I need you to design a wheeled inspection robot. The customer is an integrator who fits out substations and open-air plant yards. They add their own patrol software and sell the whole system to the operator. The robot drives a stored round on concrete, gravel and ramps, day and night. It stops at each point and aims a day camera and a thermal camera at meters and switchgear. It finds its way by satellite and talks to the control room by radio. We'd build 100 a year.

They want the cameras at least 850 mm above the ground when they look level, able to look all round without ever unwinding, and 80 degrees up or down. Keep it within 650 mm wide, 1 m long and 1.25 m high with the cameras in any position. It has to turn round in a 1.2 m aisle, do 1 m/s on the level, take 10 degree ramps and keep 50 mm clear underneath. Stay under 80 kg, because four people lift it into a van. It runs on 48 V, draws 140 W on average on patrol, lasts six hours on a charge and is IP55. It backs onto their existing dock: a tongue 160 mm wide and 200 long with three contacts one above the other, 20 mm apart, the middle one 187 mm off the floor. Anyone nearby must be able to stop it by hand. It mustn't roll away on a ramp when the power goes, and one person should be able to push a dead one aside.

Aim for 18,000 euros in parts and labour. We're a sheet-metal and machining shop with one fitter for final assembly, and at this number there's no money for moulds or press tools.

The designer's answer:

## What the yard asks of it

I set a mass budget of 68 kg. My piece-by-piece estimate comes to about 71 kg, so I size everything for 71.

- 10 degree ramp: 71 × 9.81 × sin 10° = 121 N. Gravel adds about 35 N.
- Turning on the spot scrubs the tyres sideways and loads the drives most.
- Bumps: the tyres are the only suspension, so I allow 2 g on everything carried.
- Lifting: 71 / 4 = 18 kg a person, on four side handles.

## Turning in the aisle, seeing over the switchgear

| Choice | Taken | Loses, and why |
|---|---|---|
| Steering | Skid steering. The farthest point, the mast clamp, sweeps a 1.03 m circle | Steered front wheels: at 35° lock on the 290 mm wheelbase the nose corner sweeps 1.57 m |
| Wheel drive | One gearmotor a side, chains to both wheels | Four hub motors: two more motors, drives and brakes to pay for |
| Camera height | Fixed column, tilt axis at 945 mm | Head straight on the deck: 385 + 20 + 182 = 587 mm. Lifting mast: one more axis to seal, with the height already reached |
| Body | Folded and welded aluminium | Steel: about 90 kg by estimate. Moulded shell: no money for moulds |
| Head drives | Worm gears, which should hold without power | Belts: they need a brake on each axis |

A gearbox and motor are 95 + 140 = 235 mm long. Two in line need 470 mm, and there are 346 mm between the frame sides. So the right unit lies across the nose and the left across the tail, both built from the same pieces. The battery sits low between them.

## Driving and holding four wheels

The tyres are 250 mm pneumatics. Each 400 W motor gives 1.27 N m at 3,000 rpm. Through 30:1 that is 100 rpm, or 1.31 m/s, and 1.27 × 30 × 0.9 = 34 N m a side.

Scrub at a friction of 0.8 takes 0.8 × 697 × 0.145 / 0.464 = 174 N a side, or 22 N m. The ramp and gravel take 156 × 0.125 / 2 = 10 N m more. Turning on the ramp then takes 32 of the rated 34 N m, on a guessed friction and without chain losses. Whether it fits isn't shown: the motors' heat over a whole turn has to be worked out.

The drives' current limit caps the peak at 64 N m. On a 19-tooth sprocket of 28.9 mm pitch radius the chain then pulls 2.2 kN. The gearbox is rated for 2.4 kN.

All four axles are alike and carry two sprockets each. On the two far axles the second one runs idle, which saves a second kind of axle. Bearing housings and motor brackets slide in slots to set the chains.

Spring brakes in the motors hold 2 × 0.5 × 30 / 0.125 = 240 N at the tyres, against 121 N on the ramp. A handle at the stern lifts both through Bowden cables, so that a dead robot can be pushed.

## Keeping a tall robot upright

I estimate the centre of mass 345 mm up and 23 mm behind the middle. It tips backward at atan(122 / 345) = 19.5 degrees, or 0.35 g. The motors could rear it and the brakes reach 0.34 g. The controller therefore limits reverse to 0.3 m/s, starts to 0.5 m/s² and slopes to 15 degrees. Above 5 degrees it drives at 0.5 m/s forward.

With those limits alone, a fault in the controller could put it on its back. Two 40 mm rollers, on forks screwed under the stern, are therefore meant to catch it:

- **Ramp foot:** at 10 degrees their axis is 125 - 49 cos 10° - 179 sin 10° = 46 mm off the ground, so they pass with 26 mm to spare. They touch at 19 degrees.
- **15 degree slope:** when they touch, the centre of mass is 220 sin 34° - 122 cos 34° = 22 mm behind the rear axle and the rollers bear 115 mm behind it, so it is still 93 mm ahead of them. As they take the weight, the tyres lose the grip to push it further. This is at rest: a swing of 697 × 0.010 = 7 J lifts it the last 10 mm and over. The swing at full torque must be calculated, and the forks may need to reach further back.
- **Strength:** at 2 g each fork carries 697 N, 24 mm behind the root of its slot. That makes 697 × 24 / 350 = 48 MPa, twice that on one roller alone, and 6061-T6 yields at about 240.

With a stop button on the column's front only, anyone behind would have to reach round the column. A second one therefore stands on the tail's deck, its top 417 mm up, and is pressed downward. When either is pressed, the wheels ramp down at 1.5 m/s² going forward and at 0.5 m/s² in reverse. That takes 0.87 s from full speed forward, and 0.6 s from 0.3 m/s in reverse. After 1 s the safety relay removes the torque and the brakes close.

## Aiming two cameras without unwinding

The head turns on two 6907 bearings round a fixed hollow spindle, with a slip ring inside. At 2 g its 11.6 kg puts 228 × 139 / 27 = 1.2 kN on the upper bearing, well under its static rating of about 7 kN.

Both axes use the same 72:1 worm set and a 0.45 N m stepper. At 35% efficiency that gives 0.45 × 72 × 0.35 = 11 N m.

- **Pan:** I take 0.3 kg m² for the head. Reaching 60 degrees a second in 0.25 s needs 1.3 N m, against 7 rated.
- **Tilt:** even with the cameras' centre of mass 50 mm off the shaft, 7.2 × 9.81 × 0.05 = 3.5 N m, against 9 rated.

The lead angle is 3.6 degrees, so the worms should hold when the stop circuit cuts the head's supply. The cameras sit in two tubes on the ends of one hollow tilt shaft, with a lamp under each.

## Making 100 a year without moulds

| Pieces | Material | Process, and what it asks |
|---|---|---|
| Hull, covers, column, doors | 5052-H32, 2 and 1.5 mm; the column's foot and top 6 mm | Laser, press brake, weld: flat facets, straight folds |
| Frame sides and feet | 6061-T6, 5 and 10 mm | Laser, tap, weld |
| Motor brackets | S235, 5 mm | Laser, bend |
| Axles, wheel hubs | C45 | Turn, cut keyways |
| Bearing housings, pan hub | 6061-T6 | Turn: both bearing seats in one chucking |
| Pan base, head floor and walls, roller forks | 6061-T6 | Mill |
| Spindle, tilt shaft | Stainless 303 | Turn, mill |
| Worms | 16MnCr5 | Turn, harden, grind, polish |
| Head hoods, antenna plinths, screen bezel | PA12 | Nylon powder printing: curves and bosses without a mould |
| Charging block, strips | Acetal, copper | Mill; laser |
| Tail rollers | Acetal | Turn |
| Flat seals | Foam | Laser; spacers or stops set the squeeze |

Bought: motors, gearboxes, worm wheels, chains, sprockets, bearings, tyres, rims, battery, electronic units, cameras, antennas.

## Power, dock and leads

The 48 V, 20 Ah pack holds 960 Wh. Three strips in the stern, at 167, 187 and 207 mm, meet the dock. With the brake release's handle upright, the tongue passes it with 13 mm to spare and reaches past the mast. A diode keeps the strips dead away from the dock.

The loom rises through the deck and column to the slip ring. Camera and lamp leads pass through the tilt shaft's 14 mm bore. A loop in each housing lets the camera slide out before it is unplugged.

## One fitter, and later service

1. Weld and coat the hull, deck frame, column and tubes.
2. Fit the axle units, wheels, gearmotors and chains.
3. Fit the guards and the electronics tray, tested on the bench.
4. Bolt on the deck frame, then the column with its finished head.
5. Raise the battery from below on its plate, screw on the tail rollers and plug in the tail's stop button, whose lead has slack for this. Test, then close the end covers and fit the satellite receiver, column doors and mast.

With the end covers off, the loom unplugged and eight nuts slackened, deck frame, column and head lift off together. Lowering the battery takes twelve screws and a stand under the robot.

## Against the brief

| Target | Verdict |
|---|---|
| Cameras at 850 mm, looking level | Met: 945 |
| All-round view, 80° up and down | Met: endless, 90° each way; the antenna mast crosses the view to the right rear |
| 650 wide, 1 m long, 1.25 m high | Met: 552, 858, and 1,127 with the cameras tilted up |
| 1.2 m aisle | Met: 1.03 m circle |
| 1 m/s on the level | Met: 1.3 |
| 10° ramp, no rolling away | Met: climbing takes 10 N m a side of 34, brakes hold 240 N against 121 |
| 50 mm clear | Met: 56 under the tail rollers |
| 80 kg | Met by estimate at 71, which is 3 over my own budget; to be weighed |
| 48 V, six hours | Met when new: 960 / 140 = 6.9 h. At 80% capacity, the usual end of life, it is 5.5 h; six hours even then would take a pack of 1,050 Wh. The 140 W mean is to be tested |
| IP55 | To be tested |
| Dock | Met in position and clearance; its contacts must reach 2 mm into the block, which the integrator has yet to confirm |
| Stop by hand | Met in reach: one button on the column's front, for front and sides, and one on the tail for anyone behind. Their yellow heads on red collars must become red on yellow, as ISO 13850 asks |
| One person pushes it | To be tested: the gearboxes turn backward |
| 100 a year, no moulds or press tools | Met but for the louvre plate, which needs a standard louvre tool in the turret punch, or else plain laser-cut slots. One fitter's hours for 100 aren't known: time the first build |
| 18,000 euros | Not costed; the parts list must be priced before release. Two wheel motors, worm drives, like axles and sheet work on standard tools serve it |

Weak spots, all still open:
- Keeping all four wheels down in reverse depends on the controller's limits; the rollers are only there for when those fail. Whether they catch a swing at full torque is still to be calculated, and on loose gravel to be tested.
- Worm self-locking under vibration is still to be tested; if they creep, the steppers need brakes.
- The sun shields lie on the camera tubes with no air gap; they need spacers.
- Under a roof the robot loses its satellite position; I have to ask whether any round has one.

design.py (build123d, millimetres) builds the pieces and their assembly, and ends with product, the parts list, where each made piece names the folder of its shop programs. Its other words: bodies: what moves as one, the first standing still; joins: how the copies of a body hold; joints: a tree, each at 0 in the pose drawn; couples: gears, screws, belts and cables; rolls: how it runs on the floor; cables: drawn only; order: each copy with the way it comes from, and how far; show: about six seconds of the product at work; along: threaded on before the wire is fixed; yearly: how many are made in a year; spec: the ratings, loads, sizes and flows of such a product; drives: what moves each axis; tools: tool points with their payload. Part 1 of 5:

FILE: design.py
"""Wheeled inspection patrol robot: skid-steered chassis, column, pan-tilt head with a day and a thermal camera."""

from functools import cache
from math import acos, asin, atan, cos, degrees, pi, radians, sin, sqrt, tan

from build123d import *


# ---- Threads and fasteners
PITCH = {3: 0.5, 4: 0.7, 5: 0.8, 6: 1, 8: 1.25}
CLEAR = {3: 3.4, 4: 4.5, 5: 5.5, 6: 6.6, 8: 9}
CLINCH_HOLE = {4: 5.4, 6: 8.7}
STANDOFF_HOLE = {3: 4.2, 4: 7.1}
KEY_W, KEY_L, KEY_SUNK, KEY_ROOM = 6, 20, 3.5, 2.8  # DIN 6885
SURVEY_D, SURVEY_PITCH = 15.875, 25.4 / 11  # 5/8-11 UNC
GLAND_D, GROMMET_HOLE = 12, 10
LEAD_IN, RELIEF = 0.5, 0.4  # chamfer at each seat; between two bearing seats, shaft and bore are relieved
PLAY = 0.01  # the seat of a keyed hub is so much under its radius (g6)
FIT = 0.006  # each bearing has one tight ring (k6, M7) and one that slides (h6, H7): its seats are so much off their radius
SKIN, WALL = 1.5, 2  # sheet of the covers; sheet of hull and column

# ---- Hull (x forward, y left, z from the floor)
HULL_Y, HULL_FLOOR, HULL_KNEE, HULL_TOP = 180, 73, 134, 311.5
BOW_X, BOW_FOOT, BOW_LEAN = 337, 313, 5
STERN_X, STERN_FOOT = -305, -285
HATCH_Y, HATCH_TOP, HATCH_OUT, HATCH_DROP, HATCH_TUCK = 126, 143, 33, 44, 13
HATCH_FACE, HATCH_TAPER, HATCH_FLARE = (-10, 131), 0.1, 0.35
HATCH_HOLES = [(s * u, v) for u, v in ((82, 115), (99, 5)) for s in (-1, 1)]
LOUVRE_L, LOUVRE_W, LOUVRE_H, LOUVRE_PITCH, LOUVRE_COUNT, LOUVRE_V = 52, 8, 3.5, (62, 14), (2, 6), 54
SPEAKER_V, SPEAKER_D, SPEAKER_CIRCLE = 60, 64, 78
HANDLE_X, HANDLE_Z, HANDLE_L, HANDLE_OUT, HANDLE_D, HANDLE_R = 188, 273, 98, 38, 10, 15
CHARGE_Z, CHARGE_BLOCK, STRIP, STRIP_PITCH, STRIP_HOLES, STRIP_SUNK = 187, (160, 72, 15), (120, 12, 3), 20, 96, 5
CHARGE_OPENING, CHARGE_SEAL = (112, 56), (128, 72)
ISOLATOR_Z, ISOLATOR_D, ISOLATOR_HOLES = 263, 44, 48
COAX_AT, VENT_AT = (-150, 155), (130, 265)
RESET_AT, RELEASE_AT, PANEL_UNIT_L = (-75, 263), (-108, 171), 30  # on the stern as seen from behind
BELLY_OPENING, BELLY_R, BELLY_LAP, BELLY_SPACER, DRAIN_AT = (374, 206), 40, 25, (4.3, 8), (-170, -45)  # the battery's hatch
BELLY_HOLES = [(a * x, b * y) for x, y in ((200, 54), (120, 115), (40, 115)) for a in (-1, 1) for b in (-1, 1)]  # the first four lie in the frame's feet

# ---- Covers and what stands on them
DECK_Z, DECK_Y, SKIRT_Y, CREASE_Z, LIP_Z = 385, 160, 195, 319, 300
TAIL_X, SEAM_X, SEAM_W, NOSE_X = -355, (-221, 96), 3, 265
TIP_X, TIP_Y, TIP_Z, TIP_LIP = 380, 170, 327, 309
SCOOP_X, SCOOP_Y, NOSE_PLUG_X, WELD_GAP = 238, 100, 281, 0.7
GASKET_T, GASKET_GAP, SEAM_WEB, SEAM_CAP = 4, 2.7, 4.5, (6, 1)
COVER_HOLES = [(x, s * y) for x, y in ((-335, 146), (-236, 146), (-200, 146), (-49, 146), (70, 146), (108, 146), (220, 28)) for s in (-1, 1)]
PLINTH_Y, PLINTH_L, PLINTH_W, PLINTH_H, PLINTH_TOP, DISC_X, DISC_D, DISC_H = 129, 105, 58, 53, (-148, -29), -96, 108, 23
SAUCER_D, SAUCER_H, LID, LID_V, LID_HOLES = 110, 12, (54, 3, 58), 20, 42
PLINTH_WALL, PLINTH_OPENING, LID_SEAL, ANTENNA_SEAL, ANTENNA_LEAD = 3, (-86, -30, -18, 18), (24, 33), (16, 30, 1), 3
SENSOR_Z, SENSOR_D, SENSOR_L, SENSOR_LEAD, HOLDER_W, HOLDER_T = 30, 32, 98, 4.5, 42, 20
BACKING, PLINTH_PORT_D, SEALING_WASHER = (70, 34, 3), 24, (4, 8, 0.8)
SENSOR_FRONT, SENSOR_REAR, TAIL_FRONT, TAIL_REAR = (184, 68), (-266, 118), 125, -128
TAIL_BUTTON_AT = (-304, 60)  # the second stop button; it passes the deck plate's opening with its cover

# ---- Mast
MAST_X, MAST_D, MAST_TIP, MAST_FOOT, BOOSTER_D, BOOSTER_Z = -455, 18, 1061, 330, 32, 193
BRACKET_Y, BRACKET_Z, BRACKET_POST = -160, (197, 279, 379, 408), (-422, -402)
BRACKET_T, BRACKET_BEND, BRACKET_FLANGE, BRACKET_BOLT_IN = 8, 22, 60, 40
CLAMP, CLAMP_HOLES, CLAMP_SLIT = (46, 27, 28), 32, 1.5

# ---- Frame
FRAME_T, PLATE_T, FOOT_T, FRAME_X, FOOT_X = 5, 6, 10, 280, 190
FRAME_Y = HULL_Y - WALL - FRAME_T
FOOT_TOP = HULL_FLOOR + WALL + FOOT_T
BRIDGE_X, BRIDGE_TUBE, BRIDGE_HALF, BRIDGE_MITRE = (-150, 88), (20, 40, 2), 167, 28
BRIDGE_Z = DECK_Z - SKIN - PLATE_T - BRIDGE_TUBE[1] / 2
LEG_BOLT_Z, LEG_HOLES, FRAME_EAR = 300, 22, (250, 255, 291)
LOOM_X, LOOM_D = -35, 80
ROLLER, ROLLER_AT, ROLLER_PIN, FORK_W, FORK_T, FORK_SCREWS_X = (6.2, 40, 20), (-324, 136, 76), (6, 40), 42, 10, (-273, -200)  # two rollers catch the robot if it rears

# ---- Wheels (z outward from the hull's side)
TYRE_D, TYRE_W, TYRE_MID, TREAD_BLOCKS, TREAD_DEPTH, TREAD_SLANT = 250, 84, 52, 26, 4, 24
RIM_SEAT, RIM_D, RIM_BORE, RIM_Z, RIM_FLANGE, WEB_Z = 101.6, 124, 86, (20, 84), 4, (72, 84)  # seat of a 4 inch rim
SPOKES, SPOKE_R, SPIGOT_D, WHEEL_CIRCLE, RING_CIRCLE = 4, (23, 48), 36, 49, 94
RIM_RELIEF, VALVE_ANGLE, VALVE_R, VALVE_D, VALVE_TIP, VALVE_SLOT = (94, 35, 69), 195, 36.5, 7.7, 82, (11, 57)
AXLE_Z = TYRE_D / 2

# ---- Wheel drives
CHAIN_PITCH, ROLLER_D, TEETH, TOOTH_W, SPROCKET_L, TIE_LINKS, DRIVE_LINKS = 9.525, 6.35, 19, 5.3, 22, 80, 40  # ISO 606 06B-1
SPROCKET_R = CHAIN_PITCH / 2 / sin(pi / TEETH)
AXLE_X = (TIE_LINKS - TEETH) * CHAIN_PITCH / 4
DRIVE_SPAN, MOTOR_RISE = (DRIVE_LINKS - TEETH) * CHAIN_PITCH / 2, 2  # the rise keeps the drive chain off the bracket's foot, and the gearbox's pilot off its bend
DRIVE_SLOPE = degrees(asin(MOTOR_RISE / DRIVE_SPAN))
MOTOR_X, MOTOR_Z = AXLE_X + DRIVE_SPAN * cos(radians(DRIVE_SLOPE)), AXLE_Z + MOTOR_RISE
AXLE_BEARING, AXLE_BEARING_Z, AXLE_SEAL = (20, 47, 14), (8, -42), (25, 40, 7)  # 6204
HOUSING_D, HOUSING_Z, HOUSING_FLANGE, HOUSING_CIRCLE = 58, (-48, 30), (98, 12), 84
HOUSING_TRAVEL, HOUSING_WASHER = 3, (8.4, 16, 1.5)  # each housing slides in slots, which sets the tie chain's tension
AXLE_COVER, AXLE_GASKET_T, SQUEEZED = (104, 3), 0.5, 0.8  # a cover slides with it and shuts the slots; flat rubber is squeezed to this share
AXLE_CLIP = (49.5, 1.75, 1.85)  # DIN 472: groove diameter, ring, groove width
AXLE_D, AXLE_THREAD, AXLE_END, HUB_Z, SPROCKET_Z = 20, 16, 96, (32, 75), (-72, -94)
AXLE_KEYS_Z = (52, *(z + SPROCKET_L / 2 for z in SPROCKET_Z))
GEARBOX_Y, GEARBOX_D, GEARBOX_L, GEARBOX_PILOT, GEARBOX_CIRCLE, GEARBOX_SHAFT, GEAR_RATIO = 73, 70, 95, 52, 62, 16, 30
SERVO_W, SERVO_L, SERVO_PILOT, SERVO_CIRCLE, SERVO_SHAFT = 60, 140, 50, 70, 14
MOUNT_T, MOUNT_X, MOUNT_FOOT = 5, (-34, 37), 89
MOUNT_SLOTS = [(-18, 49), (-18, 75), (26, 27), (18, 75)]  # the third holds down the corner that the chain lifts
JACK_TAB, JACK_OUT, JACK_H, JACK_L, JACK_ROOM, JACK_STOP, JACK_SLANT = (-45, 23, 63), 31, 16, 20, 3.2, (11, 10, 20), 35

# ---- Battery and electronics
BATTERY, BATTERY_X, BATTERY_PLUG, CRADLE_H, STRAP_X, STRAP_Y = (330, 140, 148), 15, (45, 105), 42, 68, 88
GUARD_Z, GUARD_Y, GUARD_X, GUARD_HOLES_X, GUARD_HOLES_Z = 211, 81, (-185, 275), (-160, 0, 160), 233
BOWDEN_D, BOWDEN_R, BOWDEN_END = 5, 100, 35
CLIP_X, CLIP_Y, CLIP_HOLE, CLIP_DROP, CLIP_W, CLIP_T = 100, 119, 4.8, 7, 8, 1.2  # two clips under the left guard keep the right brake's cable off the chains
STRAP_PAD, STRAP_GAP = (24, 120, 4), 3
BUFFER_H, BUFFER_HOLES, TRAY_X, TRAY_Y = 20, (250, 290), (-250, 267), 156
NOTCH_X, NOTCH_Y = 205, (96, 114)  # guard and tray are cut back over each motor bracket's screws
TRAY_Z = GUARD_Z + SKIN + BUFFER_H + WALL
UNIT_SIZES = {"Computer": (170, 110, 46, 6), "Servo drive": (118, 76, 34, 6), "Converter": (74, 74, 32, 2), "Contactor": (62, 60, 48, 4), "Precharge unit": (70, 45, 28, 2),
              "Brake chopper": (74, 74, 34, 1), "Safety relay": (100, 45, 40, 10), "Controller": (118, 80, 30, 12), "Network switch": (90, 60, 26, 6),
              "Radio": (100, 66, 26, 2), "Heading receiver": (100, 66, 26, 4)}  # length, width, height, plugs
UNIT_SPOTS = {"Computer": [(180, -57)], "Servo drive": [(-15, 95), (-185, -92)], "Converter": [(-208, 70), (-125, 95)], "Contactor": [(92, 95)], "Precharge unit": [(55, 20)],
              "Brake chopper": [(-80, -95)], "Safety relay": [(-100, 15)], "Controller": [(25, -95)], "Network switch": [(-200, -15)]}
DRIVE_SOCKETS = ["encoder", "motor", "CAN", "torque off", "DC link", "supply"]  # of each servo drive, from aft
POWER_BOARD, POWER_HOLES, POWER_AT, BOARD_T, BOARD_POST = (130, 100), (120, 90), (200, 50), 1.6, 10  # all fuses lie under the front cover
FUSES = [(17, -22), (-17, 8), (-17, 30), (35, 31)]  # drives, 24 V, 12 V, charger
POWER_PLUGS = {"battery": (-52, -24), "drives": (52, -24), "24 V": (-52, 6), "12 V": (-52, 28), "charger": (52, 24), "monitor": (52, 6)}
FUSE_BOARD, FUSE_HOLES, FUSE_BOARDS_AT = (64, 46), (56, 38), [(166, 126), (233, 126)]  # 24 V, 12 V
FUSE_INLET, FUSE_OUTLETS = (-26.5, 3), [(11 * (k - 1.5), -14) for k in range(4)]

# ---- Column (z from the deck)
COLUMN_H, COLUMN_Y, COLUMN_REAR, COLUMN_FRONT, COLUMN_LEAN, COLUMN_R = 358, 77, -149, 85, 5.5, (32, 18)
COLUMN_HOLES, EAR_X, EAR_Y = [(x, y) for x in (-128, 0) for y in (-92, 92)], (-138, 12), 103  # under the doors
DOOR_H, DOOR_FRONT, DOOR_LEAN, DOOR_POST, TRIM_W = 283, 24, 3.5, 35, 25
HATCHWAY, COLLAR_H, DOOR_SEAL_T = (-116, -14, 48, 216), 30.3, 4
DOOR_Y = COLUMN_Y - WALL + DOOR_POST + SKIN
DOOR_HOLES = [(x, z) for x in (-95, -38) for z in (29, 234)]
TRIM_SCREW_Y, TRIM_SCREWS_Z, DOOR_FLANGE_Y = 97, (66, 266), 86
TRIM_STUDS = [(-130, 268), (-30, 268), (0, 170), (8, 30)]
SCREEN_V, BEZEL, SCREEN_OPENING, DISPLAY = 173, (180, 132, 13), (150, 108), (158, 116, 10)
BEZEL_HOLES, BACK_HOLES, BACK_T, PAD_T, PAD_GAP = (169, 120), (120, 90), 3, 1.5, 1
BUTTON_V, BUTTON_HOLE, BUTTON_PLATE, BUTTON_HOLES = 293, 22.3, (140, 68), (126, 50)  # IEC 60947-5-1 panel hole
RADIO_Z, SHELF_T, SHIM = (270, 110), 4, (6.2, 12, PAD_GAP)
SHELF_Z, SHELF_L, SHELF_W, RTK_X, RTK_D, RTK_H, POST_H, WHIP_AT = 185, 182, 90, -145, 124, 120, 46, (18, -26)
LEAD_AT = (-95, 63)

# ---- Head (z from the underside of its base, x from the pan axis)
PAN_X, NECK_D, NECK_H, NECK_SPIGOT = -60, 88, 20, 68
HEAD_Z = DECK_Z + COLUMN_H + NECK_H
BASE_W, BASE_H, BASE_FLOOR, BASE_HOLES, BASE_FOOT, BASE_VENT_Z = 104, 44, 10, 80, (110, 5), 21
POST_FLATS, POST_STUD, POST_TAPPED, NECK_DOWEL, NECK_DOWEL_R = 13, 10, 14, (3, 30), 38.5
FLOOR_Z, TILT_Z, HEAD_Y, HEAD_WALL, HOOD_T, HOOD_SEAL = (56, 68), 182, 80, 12, 3, 1
HOOD_FRONT, HOOD_REAR, HOOD_TOP = 89, -110, 252
HOOD_LINE = [(HOOD_FRONT, FLOOR_Z[1]), (HOOD_FRONT, 116, 5), (114, 180, 105), (90, HOOD_TOP, 42), (HOOD_REAR, HOOD_TOP, 24), (HOOD_REAR, FLOOR_Z[1])]
HOOD_HOLES_X, CHIN_Z, CHIN_Y = (25, -25), 90, 17
HOOD_GAP, GUTTER_W, HOOD_SPACER, HOOD_HOLES_Z = 0.4, 8, (3.2, 7, HOOD_SEAL), (120, 180)
PAN_BEARING, PAN_BEARING_Z, PAN_SEAL, PAN_CLIP, PAN_SPACER = (35, 55, 10), (16, 43), (65, 80, 8), (58, 2, 2.15), 17  # 6907
SPINDLE_FLANGE, SPINDLE_PILOT, SPINDLE_CIRCLE, SPINDLE_TOP, SLIP_CIRCLE = (62, 6), 40, 53, 106, 35
PAN_HUB_D, PAN_HUB_PILOT, PAN_HUB_CIRCLE = 92, 56, 78
WALL_SCREWS_X, WALL_DOWELS_X = (-88, -10, 68), (-62, 46)
TILT_BEARING, TILT_SEAL, SEAL_LIP, SHAFT_HALF, SHAFT_BORE = (25, 37, 7), (25, 33, 4), (28, 0.8), 113.5, 14  # 6805
POD_KEY_Y, POD_CLIP_Y, POD_CLIP = 98, 110, (23.9, 1.2, 1.3)  # DIN 471: groove diameter, ring, groove width
TRIP_Y, TRIP_T, TRIP_R, LIMIT_X, TILT_STOP, STOP_PIN, STOP_PIN_R = 56, 10, (22, 29), 38, 95, (6, 20, 8), 26
MODULE, WHEEL_TEETH, WORM_D, WORM_L, WHEEL_W, WHEEL_HUB, WHEEL_BORE, BACKLASH = 1, 72, 16, 24, 12, (40, 14), 30, 0.08
LEAD_ANGLE = degrees(atan(MODULE / WORM_D))
WHEEL_R = MODULE * WHEEL_TEETH / 2 / cos(radians(LEAD_ANGLE))
WORM_OFFSET, WORM_HEIGHT, WORM_BASE, WORM_SPAN, WORM_BEARING, TAIL_BEARING = 44.1, 22, 10, 23, (8, 19, 6), (8, 16, 5)  # 698 and 688
STEPPER_X, STEPPER_W, STEPPER_L, STEPPER_HOLES, STEPPER_PILOT = -60, 42, 40, 31, 22  # NEMA 17
WORM_FEET = [(x, y) for x in (-16, 16) for y in (-7.5, 7.5)]  # a key reaches them beside the worm, to set the backlash
WORM_CAP_Z, WORM_CAP_T, SPOT_FACE, ENCODER_HOLES, END_PLAY = (-15, 15), 3, 8.5, 66, 0.2
HEAD_BOARD, HEAD_BOARD_HOLES, HEAD_BOARD_Z = (110, 84), (100, 74), 150
HEAD_PLUGS = {"supply": (0, -30), "pan motor": (-44, -8), "tilt motor": (44, -8), "pan encoder": (31, -30), "tilt encoder": (31, 32),
              "front limit": (-37, 32), "rear limit": (-24, 32), "right lamp": (-16, -30), "left lamp": (-28, -30)}

# ---- Camera housings (x along the view, from the tilt axis)
POD_Y, TUBE_D, TUBE_WALL, TUBE_REAR, VISOR_X, VISOR_ANGLE = 151, 132, 3, -138, 152, 14
SHIELD_REAR, SHIELD_ARC, SHIELD_HOLES = -146, (-35, 140), [(46, -15), (98, -15), (-90, 125), (98, 125)]
FACE_X, CAP_T, CAP_ANGLES, DAY_WINDOW, THERMAL_WINDOW, GLASS_T, GLASS_LAP = 130, 14, (-50, -130, 165), 80, 52, 3, 5
WINDOW_RING_D, WINDOW_CIRCLE, GLASS_BED = 127, 114, 0.2
BOSS_D, BOSS_L, CAP_DISH, SLIDE_W, SLIDE_Z, CAMERA_X, CAMERA_HOLES, CAMERA_SOCKET = 48, 28, 15, 60, -30, 66, (40, 30), 6
CAMERAS = ((80, 60, 48), (56, 54, 42))  # length, height and lens of the day and the thermal camera
LAMP_D, LAMP_X, LAMP_SWING, LAMP_FLAT, LAMP_THREAD, SADDLE = 52, (-45, 94), 7.5, 24, 48, (64, 16, 12)
LAMP_GROOVES = (-32, -15, -10, -5, 11, 16, 27)
SEAT_R, ENTRY_R, SEAT_RAMP = 63.75, 64.25, (5.5, 7)  # the tubes' bored ends: an O-ring passes the screw holes unsqueezed
O_RING_R, O_RING_Z, CAP_SCREW_Z = SEAT_R - 1.55, (1.7, 4.5), 9.5  # a 2 mm cord, inboard of the screws
LAMP_SCREWS_X, LAMP_LEAD_X, LAMP_RING, LAMP_LIP = (-22, 4), 22, (41, 2), 1

UP, DOWN, FORE, AFT, LEFT, RIGHT = (0, 0, 1), (0, 0, -1), (1, 0, 0), (-1, 0, 0), (0, 1, 0), (0, -1, 0)
ON, UNDER = (Align.CENTER, Align.CENTER, Align.MIN), (Align.CENTER, Align.CENTER, Align.MAX)
CUT = Mode.SUBTRACT


# ================================================================ Sketches and features

def side(y):
    """Sketch plane for (x, z) at y; it extrudes toward -y."""
    return Plane.XZ.offset(-y)


def across(x):
    """Sketch plane for (y, z) at x; it extrudes toward +x."""
    return Plane.YZ.offset(x)


def level(z):
    return Plane.XY.offset(z)


def facing(way, points):
    """Places of holes and their screws: z points out of the work."""
    return [Plane(p, z_dir=way).location for p in points]


def circle_of(d, count, z=0, start=45):
    return [Rot(0, 0, start + 360 * k / count) * Pos(d / 2, 0, z) for k in range(count)]


def corners(length, width, z=0):
    return [Pos(a * length / 2, b * width / 2, z) for a in (-1, 1) for b in (-1, 1)]


def within(frames, places):
    return [frame * place for frame in frames for place in places]


def raised(places, by):
    return [place * Pos(0, 0, by) for place in places]


def behind(places, by):
    """The same holes seen from the far side of a wall."""
    return [place * Pos(0, 0, -by) * Rot(180, 0, 0) for place in places]


def outline(points, plane=Plane.XY):
    """A closed sketch through (u, v) or (u, v, corner radius)."""
    if sum(a[0] * b[1] - b[0] * a[1] for a, b in zip(points, [*points[1:], points[0]])) < 0:
        points = points[::-1]
    with BuildSketch(plane) as sketch:
        Polygon(*[p[:2] for p in points], align=None)
        for u, v, radius in (p for p in points if len(p) == 3):
            fillet(sketch.vertices().sort_by_distance((u, v, 0))[0], radius)
    return sketch.sketch


def turn_at(a, b, c):
    return 1 if (b[0] - a[0]) * (c[1] - b[1]) > (b[1] - a[1]) * (c[0] - b[0]) else -1


def inset(line, by):
    """The line moved to its left, with its corner radii."""
    ways = [(Vector(*b[:2]) - Vector(*a[:2])).normalized() for a, b in zip(line, line[1:])]
    lefts, moved = [Vector(-w.Y, w.X) for w in ways], []
    for k, p in enumerate(line):
        a, b = lefts[max(k - 1, 0)], lefts[min(k, len(lefts) - 1)]
        q = Vector(*p[:2]) + (a + b) * (by / (1 + a.dot(b)))
        moved.append((q.X, q.Y, p[2] - by * turn_at(*line[k - 1:k + 2])) if len(p) == 3 else (q.X, q.Y))
    return moved


def bent(line, t):
    """The line with an inside radius of one thickness at each corner that has none of its own."""
    middle = [b if len(b) == 3 else (*b, 2 * t if turn_at(a, b, c) > 0 else t) for a, b, c in zip(line, line[1:], line[2:])]
    return [line[0], *middle, line[-1]]


def strip(line, t, plane):
    """Section of a bent sheet: the metal lies left of the line."""
    return outline(bent(line, t) + inset(bent(line, t), t)[::-1], plane)


def half_section(points):
    """Sketch of (radius, z) to revolve about Z."""
    return outline(points, Plane.XZ)


def window(u0, u1, v0, v1, radius, plane=Plane.XY):
    with BuildSketch(plane) as sketch:
        with Locations(((u0 + u1) / 2, (v0 + v1) / 2)):
            RectangleRounded(abs(u1 - u0), abs(v1 - v0), radius) if radius else Rectangle(abs(u1 - u0), abs(v1 - v0))
    return sketch.sketch


def slot(length, width, place):
    with BuildSketch(Plane(place)) as sketch:
        SlotOverall(length, width)
    return sketch.sketch


def hexagon(flats, z):
    with BuildSketch(level(z)) as sketch:
        RegularPolygon(flats / 2, 6, major_radius=False)
    return sketch.sketch


def drill(places, d, depth):
    with Locations(*places):
        Cylinder(d / 2, depth, align=UNDER, mode=CUT)


def cut_slots(places, width, travel, depth):
    for place in places:
        extrude(slot(width + travel, width, place), -depth, mode=CUT)


def tap_blind(places, m, depth):
    drill(places, m, depth)
    drill(places, m - PITCH[m], depth + 3 * PITCH[m])


def drill_blind(places, d, depth):
    drill(places, d, depth)
    with Locations(*raised(places, -depth)):
        Cone(0, d / 2, 0.3 * d, align=UNDER, mode=CUT)


def countersink(places, m, depth):
    drill(places, CLEAR[m], depth)
    with Locations(*places):
        Cone(m / 2, 1.13 * m, 0.63 * m, align=UNDER, mode=CUT)


def cut_seat(place, d, depth, lead_in=LEAD_IN):
    drill([place], d, depth)
    with Locations(place):
        Cone(d / 2, d / 2 + lead_in, lead_in, align=UNDER, mode=CUT)


def key_place(d, z):
    """A key on the +x side of a shaft along Z; its underside is the keyway's floor."""
    return Plane((d / 2 - KEY_SUNK, 0, z), x_dir=UP, z_dir=FORE).location


def mill_keyways(places):
    for place in places:
        extrude(slot(KEY_L, KEY_W, place), KEY_W, mode=CUT)


def broach_keyway(d, z0, z1, width=KEY_W):
    extrude(window(0, d / 2 + KEY_ROOM, -width / 2, width / 2, 0, level(z0)), z1 - z0, mode=CUT)


def fold(facets, t, inside):
    """Sheet-metal feature. Facets are the outside faces; each is bent from the first earlier one that it shares an edge with, and other shared edges are open corners for a weld."""
    facets = [[Vector(p) for p in facet] for facet in facets]
    normals = [(f[1] - f[0]).cross(f[2] - f[1]).normalized() for f in facets]
    normals = [n if n.dot(f[0] - Vector(inside)) > 0 else -n for n, f in zip(normals, facets)]
    flats, bends = [list(f) for f in facets], []

    def set_back(k, p, along, by):
        inward = normals[k].cross(along)
        inward *= 1 if sum(inward.dot(q - p) for q in facets[k]) > 0 else -1
        kept = []
        for a, b in zip(flats[k], flats[k][1:] + flats[k][:1]):
            da, db = inward.dot(a - p) - by, inward.dot(b - p) - by
            kept += [a] * (da >= 0) + ([a + (b - a) * (da / (da - db))] if da * db < 0 else [])
        flats[k] = kept
        return p + inward * by, inward

    for k in range(1, len(facets)):
        shared = [(j, edge) for j in range(k) if len(edge := [p for p in facets[k] if p in facets[j]]) == 2]
        for count, (j, (p, q)) in enumerate(shared):
            along, half = (q - p).normalized(), acos(normals[j].dot(normals[k])) / 2
            roots = [set_back(i, p, along, t * tan(half) + 0.2 if count else 2 * t * tan(half)) for i in (j, k)]
            bends += [] if count else [(j, k, along, roots, degrees(2 * half))]
    for flat, normal in zip(flats, normals):
        extrude(Face(Wire.make_polygon(flat)), t, dir=-normal)
    for j, k, along, roots, angle in bends:
        spans = [[along.dot(q - p) for q in flats[i] if abs(inward.dot(q - p)) < 1e-6] for i, (p, inward) in zip((j, k), roots)]
        a, b = (roots[0][0] + along * s for s in (max(map(min, spans)) + t, min(map(max, spans)) - t))
        down = normals[j] * -t
        revolve(Face(Wire.make_polygon([a, b, b + down, a + down])), Axis(a + down * 2, normals[j].cross(normals[k])), angle)


# ================================================================ Frames of the sub-assemblies, and hole patterns

SIDES = [Rot(0, 0, 0), Rot(0, 0, 180)]  # right, left
HOUSINGS = within(SIDES, [Pos(x, -HULL_Y, AXLE_Z) * Rot(90, 0, 0) for x in (AXLE_X, -AXLE_X)])  # right front, right rear, left rear, left front
AXLES = [place * Rot(0, 0, k % 2 * 2.5 * 360 / TEETH) for k, place in enumerate(HOUSINGS)]
MOTORS = within(SIDES, [Pos(MOTOR_X, -GEARBOX_Y, MOTOR_Z) * Rot(90, 0, 0)])
BOW = Pos(BOW_X, 0, HULL_KNEE) * Rot(0, -BOW_LEAN, 0) * Plane.YZ.location
STERN = Plane((STERN_X, 0, 0), x_dir=RIGHT, z_dir=AFT).location
CHARGER, ISOLATOR, SPEAKER = STERN * Pos(0, CHARGE_Z), STERN * Pos(0, ISOLATOR_Z), BOW * Pos(0, SPEAKER_V)
RESET, RELEASE = STERN * Pos(RESET_AT), STERN * Pos(RELEASE_AT)
BELLY = Pos(0, 0, HULL_FLOOR - PAD_GAP)
NOSE_PLUG = Plane((NOSE_PLUG_X, 0, TIP_Z + (DECK_Z - TIP_Z) * (TIP_X - NOSE_PLUG_X) / (TIP_X - SCOOP_X - WELD_GAP)), z_dir=(DECK_Z - TIP_Z, 0, TIP_X - SCOOP_X - WELD_GAP)).location
DECK, TRAY = Pos(0, 0, DECK_Z), Pos(0, 0, TRAY_Z)
PLINTHS = [DECK * Pos(NOSE_X, s * PLINTH_Y) for s in (-1, 1)]
PLINTH_PORTS = within(PLINTHS, [Pos(35 - PLINTH_L, 0)])
PLINTH_FACE = Plane((0, 0, 0), x_dir=LEFT, z_dir=(PLINTH_H, 0, -PLINTH_TOP[1])).location
SENSORS = [DECK * Pos(x, s * y) * Rot(0, 0, turn) for (x, y), turn in ((SENSOR_FRONT, 0), (SENSOR_REAR, 180)) for s in (-1, 1)]
GROMMETS = [DECK * Pos(x, s * y) for x, y in ((TAIL_FRONT, SENSOR_FRONT[1]), (TAIL_REAR, SENSOR_REAR[1])) for s in (-1, 1)]
MAST_Y, CLAMP_Z = BRACKET_Y - CLAMP[1] / 2, sum(BRACKET_Z[2:]) / 2
BREAST = Pos(COLUMN_FRONT, 0, 0) * Rot(0, -COLUMN_LEAN, 0) * Plane.YZ.location
SCREEN, BUTTON = BREAST * Pos(0, SCREEN_V), BREAST * Pos(0, BUTTON_V)
TAIL_BUTTON = DECK * Pos(TAIL_BUTTON_AT)
RADIOS = [across(COLUMN_REAR + WALL).location * Pos(0, z) for z in RADIO_Z]
SHELF = Pos(COLUMN_REAR, 0, SHELF_Z)
HEAD = Pos(PAN_X, 0, HEAD_Z)
INNER_Y = HEAD_Y - HEAD_WALL
SHAFT = Pos(0, 0, TILT_Z) * Rot(-90, 0, 0)
GEAR_BEDS = [Pos(0, 0, FLOOR_Z[1]), SHAFT * Pos(0, 0, -INNER_Y)]  # pan, tilt
WORM, WHEEL_Z = Pos(0, WORM_OFFSET, WORM_HEIGHT), WORM_HEIGHT - WHEEL_W / 2 - WHEEL_HUB[1]
PODS = [HEAD * Pos(0, s * POD_Y, TILT_Z) for s in (-1, 1)]
ALONG_X = Rot(0, 90, 0)
BOARD_STAND_X = HOOD_FRONT - HOOD_T
BOARD_STAND = Plane((BOARD_STAND_X, 0, HEAD_BOARD_Z), x_dir=RIGHT, z_dir=AFT).location

HOUSING_BOLTS = [Pos(place.position) for place in circle_of(HOUSING_CIRCLE, 4)]
BELLY_SCREWS = [Pos(spot) for spot in BELLY_HOLES]
FORK_HOLES = [Pos(x, s * ROLLER_AT[1]) for s in (-1, 1) for x in FORK_SCREWS_X]
AXLE_STATIONS = [side(0).location * Pos(s * AXLE_X, AXLE_Z) for s in (-1, 1)]
LEG_BOLTS = [(x + s * LEG_HOLES / 2, LEG_BOLT_Z) for x in BRIDGE_X for s in (-1, 1)]
HANDLE_HOLES = [(a * HANDLE_X + b * HANDLE_L / 2, HANDLE_Z) for a in (-1, 1) for b in (-1, 1)]
BRACKET_BOLTS = facing(AFT, [(STERN_X, BRACKET_Y + BRACKET_BOLT_IN, z) for z in (BRACKET_Z[0] + 14, BRACKET_Z[1] - 14)])
STERN_PORTS = facing(AFT, [(STERN_X, *COAX_AT), (STERN_X, *VENT_AT)])
CHARGE_SCREWS = corners(CHARGE_BLOCK[0] - 18, CHARGE_BLOCK[1] - 18)
STRIPS = [Pos(0, k * STRIP_PITCH, CHARGE_BLOCK[2] - STRIP_SUNK) for k in (-1, 0, 1)]
STRIP_SCREWS = [Pos(s * STRIP_HOLES / 2, 0, STRIP[2]) for s in (-1, 1)]
PLINTH_SCREWS = facing(DOWN, [(x, y, 0) for x in (-PLINTH_L + 10, -20) for y in (-18, 18)])
LID_SCREWS = [Pos(s * LID_HOLES / 2, LID_V) for s in (-1, 1)]
HOLDER_SCREWS = facing(DOWN, [(0, y, 0) for y in (-11, 11)])
SHELF_SCREWS = facing(AFT, [(0, y, z) for y in (-26, 26) for z in (18, 36)])
BASE_BOLTS, BASE_VENT, NECK_PIN = corners(BASE_HOLES, BASE_HOLES), facing(RIGHT, [(0, -BASE_W / 2, BASE_VENT_Z)])[0], Pos(NECK_DOWEL_R, 0)
ENCODER_SCREWS = circle_of(ENCODER_HOLES, 2, start=0)
LIMITS = [Pos(s * LIMIT_X, INNER_Y, TILT_Z) * Rot(90, 0, 0) for s in (-1, 1)]
LIMIT_SCREWS = [Pos(0, v) for v in (-8, 8)]
STOP_PIN_AT = Pos(0, INNER_Y, TILT_Z + STOP_PIN_R) * Rot(90, 0, 0)
CHIN_SCREWS = facing(FORE, [(HOOD_FRONT, s * CHIN_Y, CHIN_Z) for s in (-1, 1)])
NAPE_SCREWS = facing(AFT, [(HOOD_REAR, s * 45, sum(FLOOR_Z) / 2) for s in (-1, 1)])
SLIDE_SCREWS = facing(FORE, [(TUBE_REAR + CAP_T, y, -54.5) for y in (-12, 12)])
WINDOW_SCREWS = circle_of(WINDOW_CIRCLE, 6, start=0)


def on_side(points, y=0):
    return facing(RIGHT, [(x, y, z) for x, z in points])


def under_walls(xs, z, sides=(-1, 1)):
    return facing(DOWN, [(x, s * (HEAD_Y - HEAD_WALL / 2), z) for s in sides for x in xs])


def hood_screws(sides=(-1, 1)):
    return [Pos(x, s * (HEAD_Y - HEAD_WALL / 2), HOOD_TOP) for x in HOOD_HOLES_X for s in sides]


def hood_back_screws(sides=(-1, 1)):  # they keep the rear hood's flat back on its seals
    return facing(AFT, [(HOOD_REAR, s * (HEAD_Y - HEAD_WALL / 2), z) for z in HOOD_HOLES_Z for s in sides])


def round_tube(s, spots, radius=TUBE_D / 2):
    """Places on the camera tube of side s: (x, degrees up from the outboard side)."""
    return [Pos(x, 0, 0) * Rot(s * (angle - 90), 0, 0) * Pos(0, 0, radius) for x, angle in spots]


def cap_screws(s, xs=(FACE_X - WALL - CAP_T + CAP_SCREW_Z, TUBE_REAR + CAP_T - CAP_SCREW_Z)):
    return round_tube(s, [(x, angle) for x in xs for angle in CAP_ANGLES])


def hanger(s):
    """Where the lamp's saddle meets the camera tube of side s."""
    return Rot(-s * LAMP_SWING, 0, 0) * Pos(0, 0, -TUBE_D / 2)


def unit_screws(kind):
    length, width = UNIT_SIZES[kind][:2]
    return behind(corners(length - 16, width - 16), 0)


def unit_plugs(kind):
    length, _, height, plugs = UNIT_SIZES[kind]
    rows = (-10, 10) if plugs > 8 else (0,)
    count = plugs // len(rows)
    return [Pos((k + 0.5 - count / 2) * (length - 6) / count, y, height) for y in rows for k in range(count)]


# ================================================================ Hull

BOW_TOP = BOW_X - (HULL_TOP - HULL_KNEE) * tan(radians(BOW_LEAN))
HULL_LINE = [(STERN_X, HULL_TOP), (STERN_X, HULL_KNEE), (STERN_FOOT, HULL_FLOOR), (BOW_FOOT, HULL_FLOOR), (BOW_X, HULL_KNEE), (BOW_TOP, HULL_TOP)]


def belly_sketch(margin, z=0):
    """The battery's opening in the floor, with a margin all round."""
    return window(*(s * (size / 2 + margin) for size in BELLY_OPENING for s in (-1, 1)), BELLY_R + margin, level(z))


def make_hull_pan():
    with BuildPart() as pan:
        extrude(strip(HULL_LINE, WALL, side(0)), HULL_Y - WALL, both=True)
        drill([SPEAKER], SPEAKER_D + 1, WALL)  # openings in bow, stern and floor
        drill(within([SPEAKER], circle_of(SPEAKER_CIRCLE, 4)), CLINCH_HOLE[4], WALL)
        extrude(window(*(s * size / 2 for size in CHARGE_OPENING for s in (-1, 1)), 4, Plane(CHARGER)), -WALL, mode=CUT)
        drill(within([CHARGER], CHARGE_SCREWS) + within([ISOLATOR], corners(ISOLATOR_HOLES, ISOLATOR_HOLES)), CLINCH_HOLE[4], WALL)
        drill([ISOLATOR], ISOLATOR_D + 1, WALL)
        drill(BRACKET_BOLTS, CLINCH_HOLE[6], WALL)
        drill(STERN_PORTS, GLAND_D + 0.3, WALL)
        drill([RESET, RELEASE], BUTTON_HOLE, WALL)
        extrude(belly_sketch(0, HULL_FLOOR), WALL, mode=CUT)
        drill(raised(BELLY_SCREWS, HULL_FLOOR + WALL), CLINCH_HOLE[4], WALL)
        drill(raised(FORK_HOLES, HULL_FLOOR + WALL), CLEAR[6], WALL)
    return pan.part


def make_belly_plate():  # with the robot on a stand it is lowered with the battery on it
    with BuildPart() as plate:
        extrude(belly_sketch(BELLY_LAP), -WALL)
        drill(BELLY_SCREWS, 5, WALL)
        drill([Pos(DRAIN_AT)], GROMMET_HOLE, WALL)
    return plate.part


def make_belly_seal():  # spacers in its holes take the screws' force
    with BuildPart() as seal:
        extrude(belly_sketch(BELLY_LAP - 1), PAD_T)
        extrude(belly_sketch(1), PAD_T, mode=CUT)
        drill(raised(BELLY_SCREWS, PAD_T), BELLY_SPACER[1], PAD_T)
    return seal.part


def make_hull_side():
    with BuildPart() as panel:
        extrude(outline(bent(HULL_LINE, WALL), side(WALL)), WALL)
        cut_slots(AXLE_STATIONS, HOUSING_D + 1, HOUSING_TRAVEL, WALL)
        cut_slots(within(AXLE_STATIONS, HOUSING_BOLTS), CLEAR[8], HOUSING_TRAVEL, WALL)
        drill(on_side(HANDLE_HOLES), CLEAR[6], WALL)
    return panel.part


def rim_sketch(margin, z):
    """The shelf between the hull's mouth and the cover's skirt."""
    edge = [(TAIL_X + margin, SKIRT_Y - margin), (NOSE_X, SKIRT_Y - margin), (TIP_X - margin, TIP_Y - margin)]
    return outline([(x, -y, 4) for x, y in edge] + [(x, y, 4) for x, y in edge[::-1]], level(z))


def make_hull_rim():
    with BuildPart() as rim:
        extrude(rim_sketch(SKIN + GASKET_GAP, 0), SKIN)
        extrude(window(STERN_X + WALL, BOW_TOP - WALL, WALL - HULL_Y, HULL_Y - WALL, 20), SKIN, mode=CUT)
    return rim.part


def make_rim_gasket():
    with BuildPart() as gasket:
        extrude(rim_sketch(SKIN + GASKET_GAP - GASKET_T, 0), GASKET_T, both=True)
        extrude(rim_sketch(SKIN + GASKET_GAP, 0), -GASKET_T, mode=CUT)
        extrude(rim_sketch(SKIN + GASKET_GAP + 6, 0), GASKET_T, mode=CUT)
    return gasket.part


def hatch_corner(s, v, w):
    return Vector(s * (HATCH_Y - HATCH_TAPER * v - HATCH_FLARE * w), v, w)


def make_hatch_box():
    chin = radians(BOW_LEAN) + atan((BOW_X - BOW_FOOT) / (HULL_KNEE - HULL_FLOOR))
    drop = [Vector(-s * HATCH_TUCK, -HATCH_DROP, -HATCH_DROP * tan(chin)) for s in (-1, 1)]
    low, high, root_low, root_high = ([hatch_corner(s, v, w) for s in (-1, 1)] for v, w in ((HATCH_FACE[0], HATCH_OUT), (HATCH_FACE[1], HATCH_OUT), (0, WELD_GAP), (HATCH_TOP, WELD_GAP)))
    with BuildPart() as box:
        fold([[*low, *high[::-1]], [*high, *root_high[::-1]], [*low, low[1] + drop[1], low[0] + drop[0]],
              *([low[k], high[k], root_high[k], root_low[k]] for k in (0, 1)),
              *([low[k], root_low[k], root_low[k] + drop[k], low[k] + drop[k]] for k in (0, 1))], SKIN, (0, 30, 0))  # open below, so that rain drains
        extrude(window(-68, 68, SPEAKER_V - 50, SPEAKER_V + 50, 8, level(HATCH_OUT)), -SKIN, mode=CUT)
        drill([Pos(u, v, HATCH_OUT) for u, v in HATCH_HOLES], CLINCH_HOLE[4], SKIN)
    return box.part


def louvre_hood(z):
    with BuildPart() as hood:
        extrude(outline([(-LOUVRE_W / 2, z), (LOUVRE_W / 2, z), (-LOUVRE_W / 2, z + LOUVRE_H)], across(0)), LOUVRE_L / 2, both=True)
        ends = [(-LOUVRE_L / 2, z), (LOUVRE_L / 2, z), (LOUVRE_L / 2 - LOUVRE_H, z + LOUVRE_H), (LOUVRE_H - LOUVRE_L / 2, z + LOUVRE_H)]
        extrude(outline(ends, side(0)), LOUVRE_W, both=True, mode=Mode.INTERSECT)
    return hood.part


LOUVRE_PLATE = [(hatch_corner(s, v, HATCH_OUT).X - 5 * s, v) for s, v in ((-1, HATCH_FACE[0] + 5), (1, HATCH_FACE[0] + 5), (1, HATCH_FACE[1] - 5), (-1, HATCH_FACE[1] - 5))]


def make_louvre_plate():
    outer, inner = louvre_hood(SKIN), louvre_hood(0)
    with BuildPart() as plate:
        extrude(outline(LOUVRE_PLATE), SKIN)
        with Locations((0, LOUVRE_V)), GridLocations(*LOUVRE_PITCH, *LOUVRE_COUNT):
            add(outer)
            add(inner, mode=CUT)
        drill([Pos(u, v, SKIN) for u, v in HATCH_HOLES], CLEAR[4], SKIN)
    return plate.part


def make_handle():
    with BuildPart() as handle:
        with BuildLine(Plane.XZ) as path:
            FilletPolyline((-HANDLE_L / 2, 0), (-HANDLE_L / 2, HANDLE_OUT), (HANDLE_L / 2, HANDLE_OUT), (HANDLE_L / 2, 0), radius=HANDLE_R)
        with BuildSketch(), Locations((-HANDLE_L / 2, 0)):
            Circle(HANDLE_D / 2)
        sweep(path=path.line)
        tap_blind(facing(DOWN, [(s * HANDLE_L / 2, 0, 0) for s in (-1, 1)]), 6, 12)
    return handle.part


def make_charging_block():
    with BuildPart() as block:
        Box(*CHARGE_BLOCK, align=ON)
        fillet(block.edges().filter_by(Axis.Z), 6)
        for place in STRIPS:
            extrude(slot(STRIP[0] + 1, STRIP[1] + 1, place), STRIP_SUNK, mode=CUT)
        drill(within(STRIPS, STRIP_SCREWS), CLEAR[3], CHARGE_BLOCK[2])
        drill(raised(CHARGE_SCREWS, CHARGE_BLOCK[2]), 5, CHARGE_BLOCK[2])
        drill(raised(CHARGE_SCREWS, CHARGE_BLOCK[2]), 9, STRIP_SUNK)
        Box(CHARGE_SEAL[0] + 1, CHARGE_BLOCK[1], PAD_GAP, align=ON, mode=CUT)
    return block.part


def make_block_seal():
    return frame_gasket(CHARGE_SEAL, CHARGE_OPENING, PAD_T)


def make_charging_strip():  # its screws are bedded in sealant
    with BuildPart() as contact:
        extrude(slot(*STRIP[:2], Pos()), STRIP[2])
        countersink(STRIP_SCREWS, 3, STRIP[2])
    return contact.part


# ================================================================ Covers

COVER_LINE = [(SKIRT_Y, LIP_Z), (SKIRT_Y, CREASE_Z), (DECK_Y, DECK_Z), (-DECK_Y, DECK_Z), (-SKIRT_Y, CREASE_Z), (-SKIRT_Y, LIP_Z)]


def pierce_deck():
    drill([DECK * Pos(x, y) for x, y in COVER_HOLES], 5, SKIN)
    drill(behind(within(SENSORS, HOLDER_SCREWS) + within(PLINTHS, PLINTH_SCREWS), 0), CLEAR[4], SKIN)
    drill(GROMMETS, GROMMET_HOLE, SKIN)


def make_rear_cover():  # its corner seams are welded shut and ground before coating; they are drawn open
    tail, seam = ([(x, y, z) for y, z in COVER_LINE] for x in (TAIL_X, SEAM_X[0] - SEAM_W / 2))
    with BuildPart() as cover:
        fold([*([tail[k], tail[k + 1], seam[k + 1], seam[k]] for k in (2, 1, 3, 0, 4)), tail], SKIN, (SEAM_X[0], 0, LIP_Z))
        drill([TAIL_BUTTON], BUTTON_HOLE, SKIN)
        pierce_deck()
    return cover.part


def make_middle_cover():
    with BuildPart() as cover:
        extrude(strip(COVER_LINE, SKIN, across(SEAM_X[0] + SEAM_W / 2)), SEAM_X[1] - SEAM_X[0] - SEAM_W)
        pierce_deck()
        drill([DECK * Pos(x, y) for x, y in COLUMN_HOLES], 8, SKIN)
        drill([DECK * Pos(LOOM_X, 0)], LOOM_D, SKIN)
    return cover.part


def make_front_cover():
    with BuildPart() as cover:
        extrude(strip(COVER_LINE, SKIN, across(NOSE_X)), SEAM_X[1] + SEAM_W / 2 - NOSE_X)
        extrude(window(SCOOP_X, TIP_X, -SCOOP_Y, SCOOP_Y, 0, level(DECK_Z)), -SKIN, mode=CUT)
        pierce_deck()
        drill(PLINTH_PORTS, PLINTH_PORT_D, SKIN)
    return cover.part


def make_nose_panel():
    with BuildPart() as panel:
        extrude(strip([(TIP_X, TIP_LIP), (TIP_X, TIP_Z), (SCOOP_X + WELD_GAP, DECK_Z)], SKIN, side(0)), SCOOP_Y - SKIN, both=True)
        drill([NOSE_PLUG], GROMMET_HOLE, SKIN)
    return panel.part


def make_nose_rib():
    with BuildPart() as rib:
        extrude(outline([(SCOOP_X, DECK_Z), (NOSE_X, DECK_Z), (TIP_X, TIP_Z, 3), (TIP_X, TIP_Z - 9), (SCOOP_X, DECK_Z - 14)], side(0)), SKIN / 2, both=True)
    return rib.part


def make_left_cheek():
    x = NOSE_X + WELD_GAP
    shoulder, crease, tip, lip, inner = (x, DECK_Y, DECK_Z), (x, SKIRT_Y, CREASE_Z), (TIP_X, TIP_Y, TIP_Z), (TIP_X, TIP_Y, TIP_LIP), (TIP_X, SCOOP_Y, TIP_Z)
    with BuildPart() as cheek:
        fold([[(x, SCOOP_Y, DECK_Z), shoulder, tip, inner], [shoulder, crease, tip], [inner, tip, lip, (TIP_X, SCOOP_Y, TIP_LIP)],
              [crease, (x, SKIRT_Y, LIP_Z), lip, tip]], SKIN, (x, SCOOP_Y, LIP_Z))
    return cheek.part


def other_hand(piece):
    with BuildPart() as mirrored:
        mirror(piece, Plane.XZ)
    return mirrored.part


def make_right_cheek():
    return other_hand(make_left_cheek())


def make_seam_seal():
    with BuildPart() as seal:
        extrude(strip(COVER_LINE, SKIN, across(0)), SEAM_WEB / 2, both=True)
        extrude(strip(inset(bent(COVER_LINE, SKIN), -SEAM_CAP[1]), SEAM_CAP[1], across(0)), SEAM_CAP[0] / 2, both=True)
    return seal.part


def make_plinth():
    line = [(0, 0), (PLINTH_TOP[1], PLINTH_H), (PLINTH_TOP[0], PLINTH_H), (-PLINTH_L, 0)]
    hollow = inset([line[-1], *line, line[0]], PLINTH_WALL)[1:-1]
    with BuildPart() as plinth:
        extrude(outline(line, side(0)), PLINTH_W / 2, both=True)
        with Locations((DISC_X, 0, PLINTH_H - WALL)):  # saucer under the antenna
            Cylinder(SAUCER_D / 2, WALL, align=ON)
            Cone(PLINTH_W / 2 - 1, SAUCER_D / 2, SAUCER_H - WALL, align=UNDER)
        extrude(outline(hollow, side(0)), PLINTH_W / 2 - PLINTH_WALL, both=True, mode=CUT)
        split(bisect_by=level(PAD_GAP))  # the floor presses the seal
        extrude(window(*PLINTH_OPENING, 6), PLINTH_WALL, mode=CUT)
        for place in PLINTH_SCREWS:  # bosses for inserts, with pads that stand on the deck
            with Locations((place.position.X, place.position.Y * 1.1, PAD_GAP)):
                Box(14, 16, 9, align=ON)
            with Locations(place.position):
                Cylinder(4.5, PAD_GAP, align=ON)
        with Locations(*within([PLINTH_FACE], LID_SCREWS)):
            Box(12, 12, 11, align=UNDER)
        drill(PLINTH_SCREWS + within([PLINTH_FACE], LID_SCREWS), 5, 8)
        drill([PLINTH_FACE * Pos(0, LID_V)], LID_SEAL[0], PLINTH_WALL)  # a finger leads the antenna's cable here
        drill([PLINTH_FACE * Pos(0, LID_V)], LID_SEAL[1] + 0.5, PAD_GAP)
        drill([Pos(DISC_X, 0, PLINTH_H)], 16.5, PLINTH_WALL)
        drill([Pos(DISC_X, 0, PLINTH_H)], ANTENNA_SEAL[1] + 3, SQUEEZED * ANTENNA_SEAL[2])
    return plinth.part


def make_plinth_seal():
    with BuildPart() as seal:
        extrude(window(-PLINTH_L, -1, -PLINTH_W / 2, PLINTH_W / 2, 2), PAD_T)
        extrude(window(*PLINTH_OPENING, 6), PAD_T, mode=CUT)
        drill(PLINTH_SCREWS, 9, PAD_T)
    return seal.part


def make_plinth_lid():
    with BuildPart() as lid:
        extrude(window(-LID[0] / 2, LID[0] / 2, *LID[1:], 2), SKIN)
        drill(raised(LID_SCREWS, SKIN), CLEAR[4], SKIN)
    return lid.part


def make_lid_seal():
    return make_ring(*LID_SEAL, PAD_T)


def make_sensor_holder():
    with BuildPart() as holder:
        with BuildSketch(across(0)):
            Rectangle(HOLDER_W, SENSOR_Z, align=(Align.CENTER, Align.MIN))
            with Locations((0, SENSOR_Z)):
                Circle(HOLDER_W / 2)
                Circle(SENSOR_D / 2 + 0.1, mode=CUT)
        extrude(amount=HOLDER_T / 2, both=True)
        tap_blind(HOLDER_SCREWS, 4, 9)
        drill([Pos(0, 0, SENSOR_Z + HOLDER_W / 2)], 4, 8)
    return holder.part


def make_backing_plate():
    with BuildPart() as plate:
        Box(*BACKING, align=UNDER)
        fillet(plate.edges().filter_by(Axis.Z), 6)
        drill(behind(HOLDER_SCREWS, 0), CLEAR[4], BACKING[2])
    return plate.part


def make_mast_bracket():
    low, shelf, arm, top = BRACKET_Z
    end = MAST_X - CLAMP[0] / 2
    with BuildPart() as bracket:
        extrude(strip([(end, BRACKET_Y), (STERN_X, BRACKET_Y, BRACKET_BEND), (STERN_X, BRACKET_Y + BRACKET_FLANGE)], BRACKET_T, level(low)), top - low)
        shape = [(STERN_X, low), (STERN_X, shelf), (BRACKET_POST[1], shelf, 5), (BRACKET_POST[1], top, 3), (end, top, 3), (end, arm, 3), (BRACKET_POST[0], arm, 4), (BRACKET_POST[0], low, 3)]
        extrude(outline(shape, side(0)), HULL_Y, mode=Mode.INTERSECT)
        extrude(window(-393, -358, low + 15, shelf - 13, 14, side(0)), HULL_Y, mode=CUT)
        drill(raised(BRACKET_BOLTS, BRACKET_T), CLEAR[6], BRACKET_T)
        drill(on_side([(MAST_X + s * CLAMP_HOLES / 2, CLAMP_Z) for s in (-1, 1)], BRACKET_Y), CLEAR[4], BRACKET_T)
    return bracket.part

def make_mast_clamp():
    screws = facing(LEFT, [(s * CLAMP_HOLES / 2, CLAMP[1] / 2, 0) for s in (-1, 1)])
    with BuildPart() as clamp:
        extrude(window(-CLAMP[0] / 2, CLAMP[0] / 2, -CLAMP[1] / 2, CLAMP[1] / 2, 2), CLAMP[2] / 2, both=True)
        Cylinder(MAST_D / 2 + 0.03, CLAMP[2], mode=CUT)
        extrude(window(-CLAMP[0], 0, -CLAMP_SLIT / 2, CLAMP_SLIT / 2, 0), CLAMP[2], both=True, mode=CUT)
        drill(screws, 4, CLAMP[1])
        drill(screws, CLEAR[4], CLAMP[1] / 2)
    return clamp.part


# ================================================================ Frame

def make_frame_side():
    ear, low, high = FRAME_EAR  # the ears carry the handles
    edge = [(FRAME_X, HULL_FLOOR + WALL + 1, 3), (FRAME_X, 103, 8), (192, 165, 20), (180, low, 12), (ear, low, 10), (ear, high, 10), (176, high, 6), (174, HULL_TOP, 6)]
    with BuildPart() as plate:
        extrude(outline(edge + [(-x, z, r) for x, z, r in edge[::-1]], side(FRAME_T)), FRAME_T)
        extrude(window(-92, 92, 95, 223, 20, side(FRAME_T)), FRAME_T, mode=CUT)
        extrude(window(-120, 120, 243, 283, 12, side(FRAME_T)), FRAME_T, mode=CUT)
        cut_slots(AXLE_STATIONS, HOUSING_D + 0.5, HOUSING_TRAVEL, FRAME_T)
        cut_slots(within(AXLE_STATIONS, HOUSING_BOLTS), CLEAR[8], HOUSING_TRAVEL, FRAME_T)
        drill(on_side(HANDLE_HOLES), CLEAR[6], FRAME_T)
        drill(on_side(LEG_BOLTS), 6, FRAME_T)
        drill(on_side([(x, GUARD_HOLES_Z) for x in GUARD_HOLES_X]), 4, FRAME_T)
    return plate.part


JACK_X, JACK_Y = MOTOR_X + JACK_TAB[0] - JACK_ROOM, -GEARBOX_Y - JACK_OUT


def make_frame_foot():
    with BuildPart() as foot:
        extrude(window(FOOT_X, FRAME_X, -FRAME_Y, FRAME_Y, 0), -FOOT_T)
        extrude(window(FOOT_X - 15, FOOT_X + 10, JACK_Y - 12, JACK_Y + 12, 4), -FOOT_T)  # lug under the jack screw's stop
        extrude(window(FOOT_X + 20, FRAME_X - 14, -60, FRAME_Y - 16, 10), -FOOT_T, mode=CUT)
        drill([Pos(MOTOR_X + x, -GEARBOX_Y - z) for x, z in MOUNT_SLOTS], 6, FOOT_T)
        drill(BELLY_SCREWS[2:4], 4, FOOT_T)
        drill(within(SIDES[1:], FORK_HOLES), 6, FOOT_T)  # used in the rear foot only; both feet are alike
    return foot.part


def make_jack_stop():
    length, width, height = JACK_STOP
    slant = height / 2 * tan(radians(JACK_SLANT))  # a bearing housing passes it on its way in
    with BuildPart() as stop:
        extrude(outline([(0, 0), (0, height), (slant - length, height), (-slant - length, 0)], side(0)), width / 2, both=True)
    return stop.part


def make_tail_fork():
    (x, _, z), low, root, half = ROLLER_AT, HULL_FLOOR - FORK_T, ROLLER_AT[0] + ROLLER[1] / 2 + 4, (ROLLER[2] + 1) / 2
    with BuildPart() as fork:
        extrude(outline([(-FOOT_X, low), (-FOOT_X, HULL_FLOOR), (root, HULL_FLOOR, 3), (root - 10, z + 11, 5), (x - 11, z + 11, 10), (x - 11, low, 10)], side(0)), FORK_W / 2, both=True)
        extrude(window(x - 30, root, -half, half, 4, level(low)), 30, mode=CUT)
        drill(on_side([(x, z)], -FORK_W / 2), ROLLER_PIN[0], FORK_W)
        drill([Pos(u, 0, HULL_FLOOR) for u in FORK_SCREWS_X], CLEAR[6], FORK_T)
    return fork.part


def make_tail_roller():  # it turns freely on its pin
    return make_ring(*ROLLER)


def make_deck_plate():
    rail, tail = DECK_Y - 4, TAIL_X + 10
    edge = [(tail, rail, 5), (130, rail, 5), (130, rail - 20, 5), (BRIDGE_X[1] + 14, rail - 20, 8), (BRIDGE_X[1] + 14, 40, 8), (SCOOP_X - 8, 40, 5)]
    with BuildPart() as plate:
        extrude(outline(edge + [(x, -y, r) for x, y, r in edge[::-1]]), -PLATE_T)
        openings = [(tail + 16, BRIDGE_X[0] - 14, 20 - rail, rail - 20), (BRIDGE_X[0] + 13, BRIDGE_X[1] - 14, 6 - COLUMN_Y, COLUMN_Y - 6), (BRIDGE_X[1] + 20, SCOOP_X - 28, -24, 24)]
        for sizes in openings + [(BRIDGE_X[0] + 13, BRIDGE_X[1] - 14, s * EAR_Y, s * (rail - 20)) for s in (-1, 1)]:
            extrude(window(*sizes, 8), -PLATE_T, mode=CUT)
        drill([Pos(x, y) for x, y in COVER_HOLES], 4, PLATE_T)
        drill([Pos(x, y) for x, y in COLUMN_HOLES], CLINCH_HOLE[6], PLATE_T)
    return plate.part


def make_bridge_tube():
    width, height, wall = BRIDGE_TUBE
    slant = height / 2 * tan(radians(BRIDGE_MITRE))
    with BuildPart() as tube:
        extrude(outline([(s * (BRIDGE_HALF - k * slant), k * height / 2) for s, k in ((-1, -1), (1, -1), (1, 1), (-1, 1))], across(0)), width / 2, both=True)
        for by, mode in ((0, Mode.INTERSECT), (wall, CUT)):
            extrude(window(by - width / 2, width / 2 - by, by - height / 2, height / 2 - by, 2 * wall - by, side(0)), SKIRT_Y, both=True, mode=mode)
    return tube.part


def make_bridge_leg():
    top = BRIDGE_Z - BRIDGE_TUBE[1] / 2 - LEG_BOLT_Z
    with BuildPart() as leg:
        extrude(outline([(-21, -10, 3), (21, -10, 3), (21, 12), (10, top), (-10, top), (-21, 12)], side(0)), FRAME_T / 2, both=True)
        feet = [side(-FRAME_T / 2).location * Pos(s * LEG_HOLES / 2, -10) * Rot(0, 0, 90) for s in (-1, 1)]
        cut_slots(feet, CLEAR[6], 26 - CLEAR[6], FRAME_T)  # open below: with the nuts slackened, deck frame, column and head lift off as one
    return leg.part


def make_battery_tray():
    y, x = BATTERY[1] / 2 + 2 * WALL, BATTERY[0] / 2 + 2 * WALL
    with BuildPart() as tray:
        extrude(strip([(-STRAP_Y - 12, CRADLE_H - WALL), (-y, CRADLE_H - WALL), (-y, 0), (y, 0), (y, CRADLE_H - WALL), (STRAP_Y + 12, CRADLE_H - WALL)], WALL, across(0)), STRAP_X + 16, both=True)
        extrude(strip([(-x, 26), (-x, 0), (x, 0), (x, 26)], WALL, side(0)), 35, both=True)  # end stops
        extrude(window(-60, 60, -48, 48, 12), WALL, mode=CUT)
        drill(corners(2 * STRAP_X, 2 * STRAP_Y, CRADLE_H), CLINCH_HOLE[4], WALL)
    return tray.part
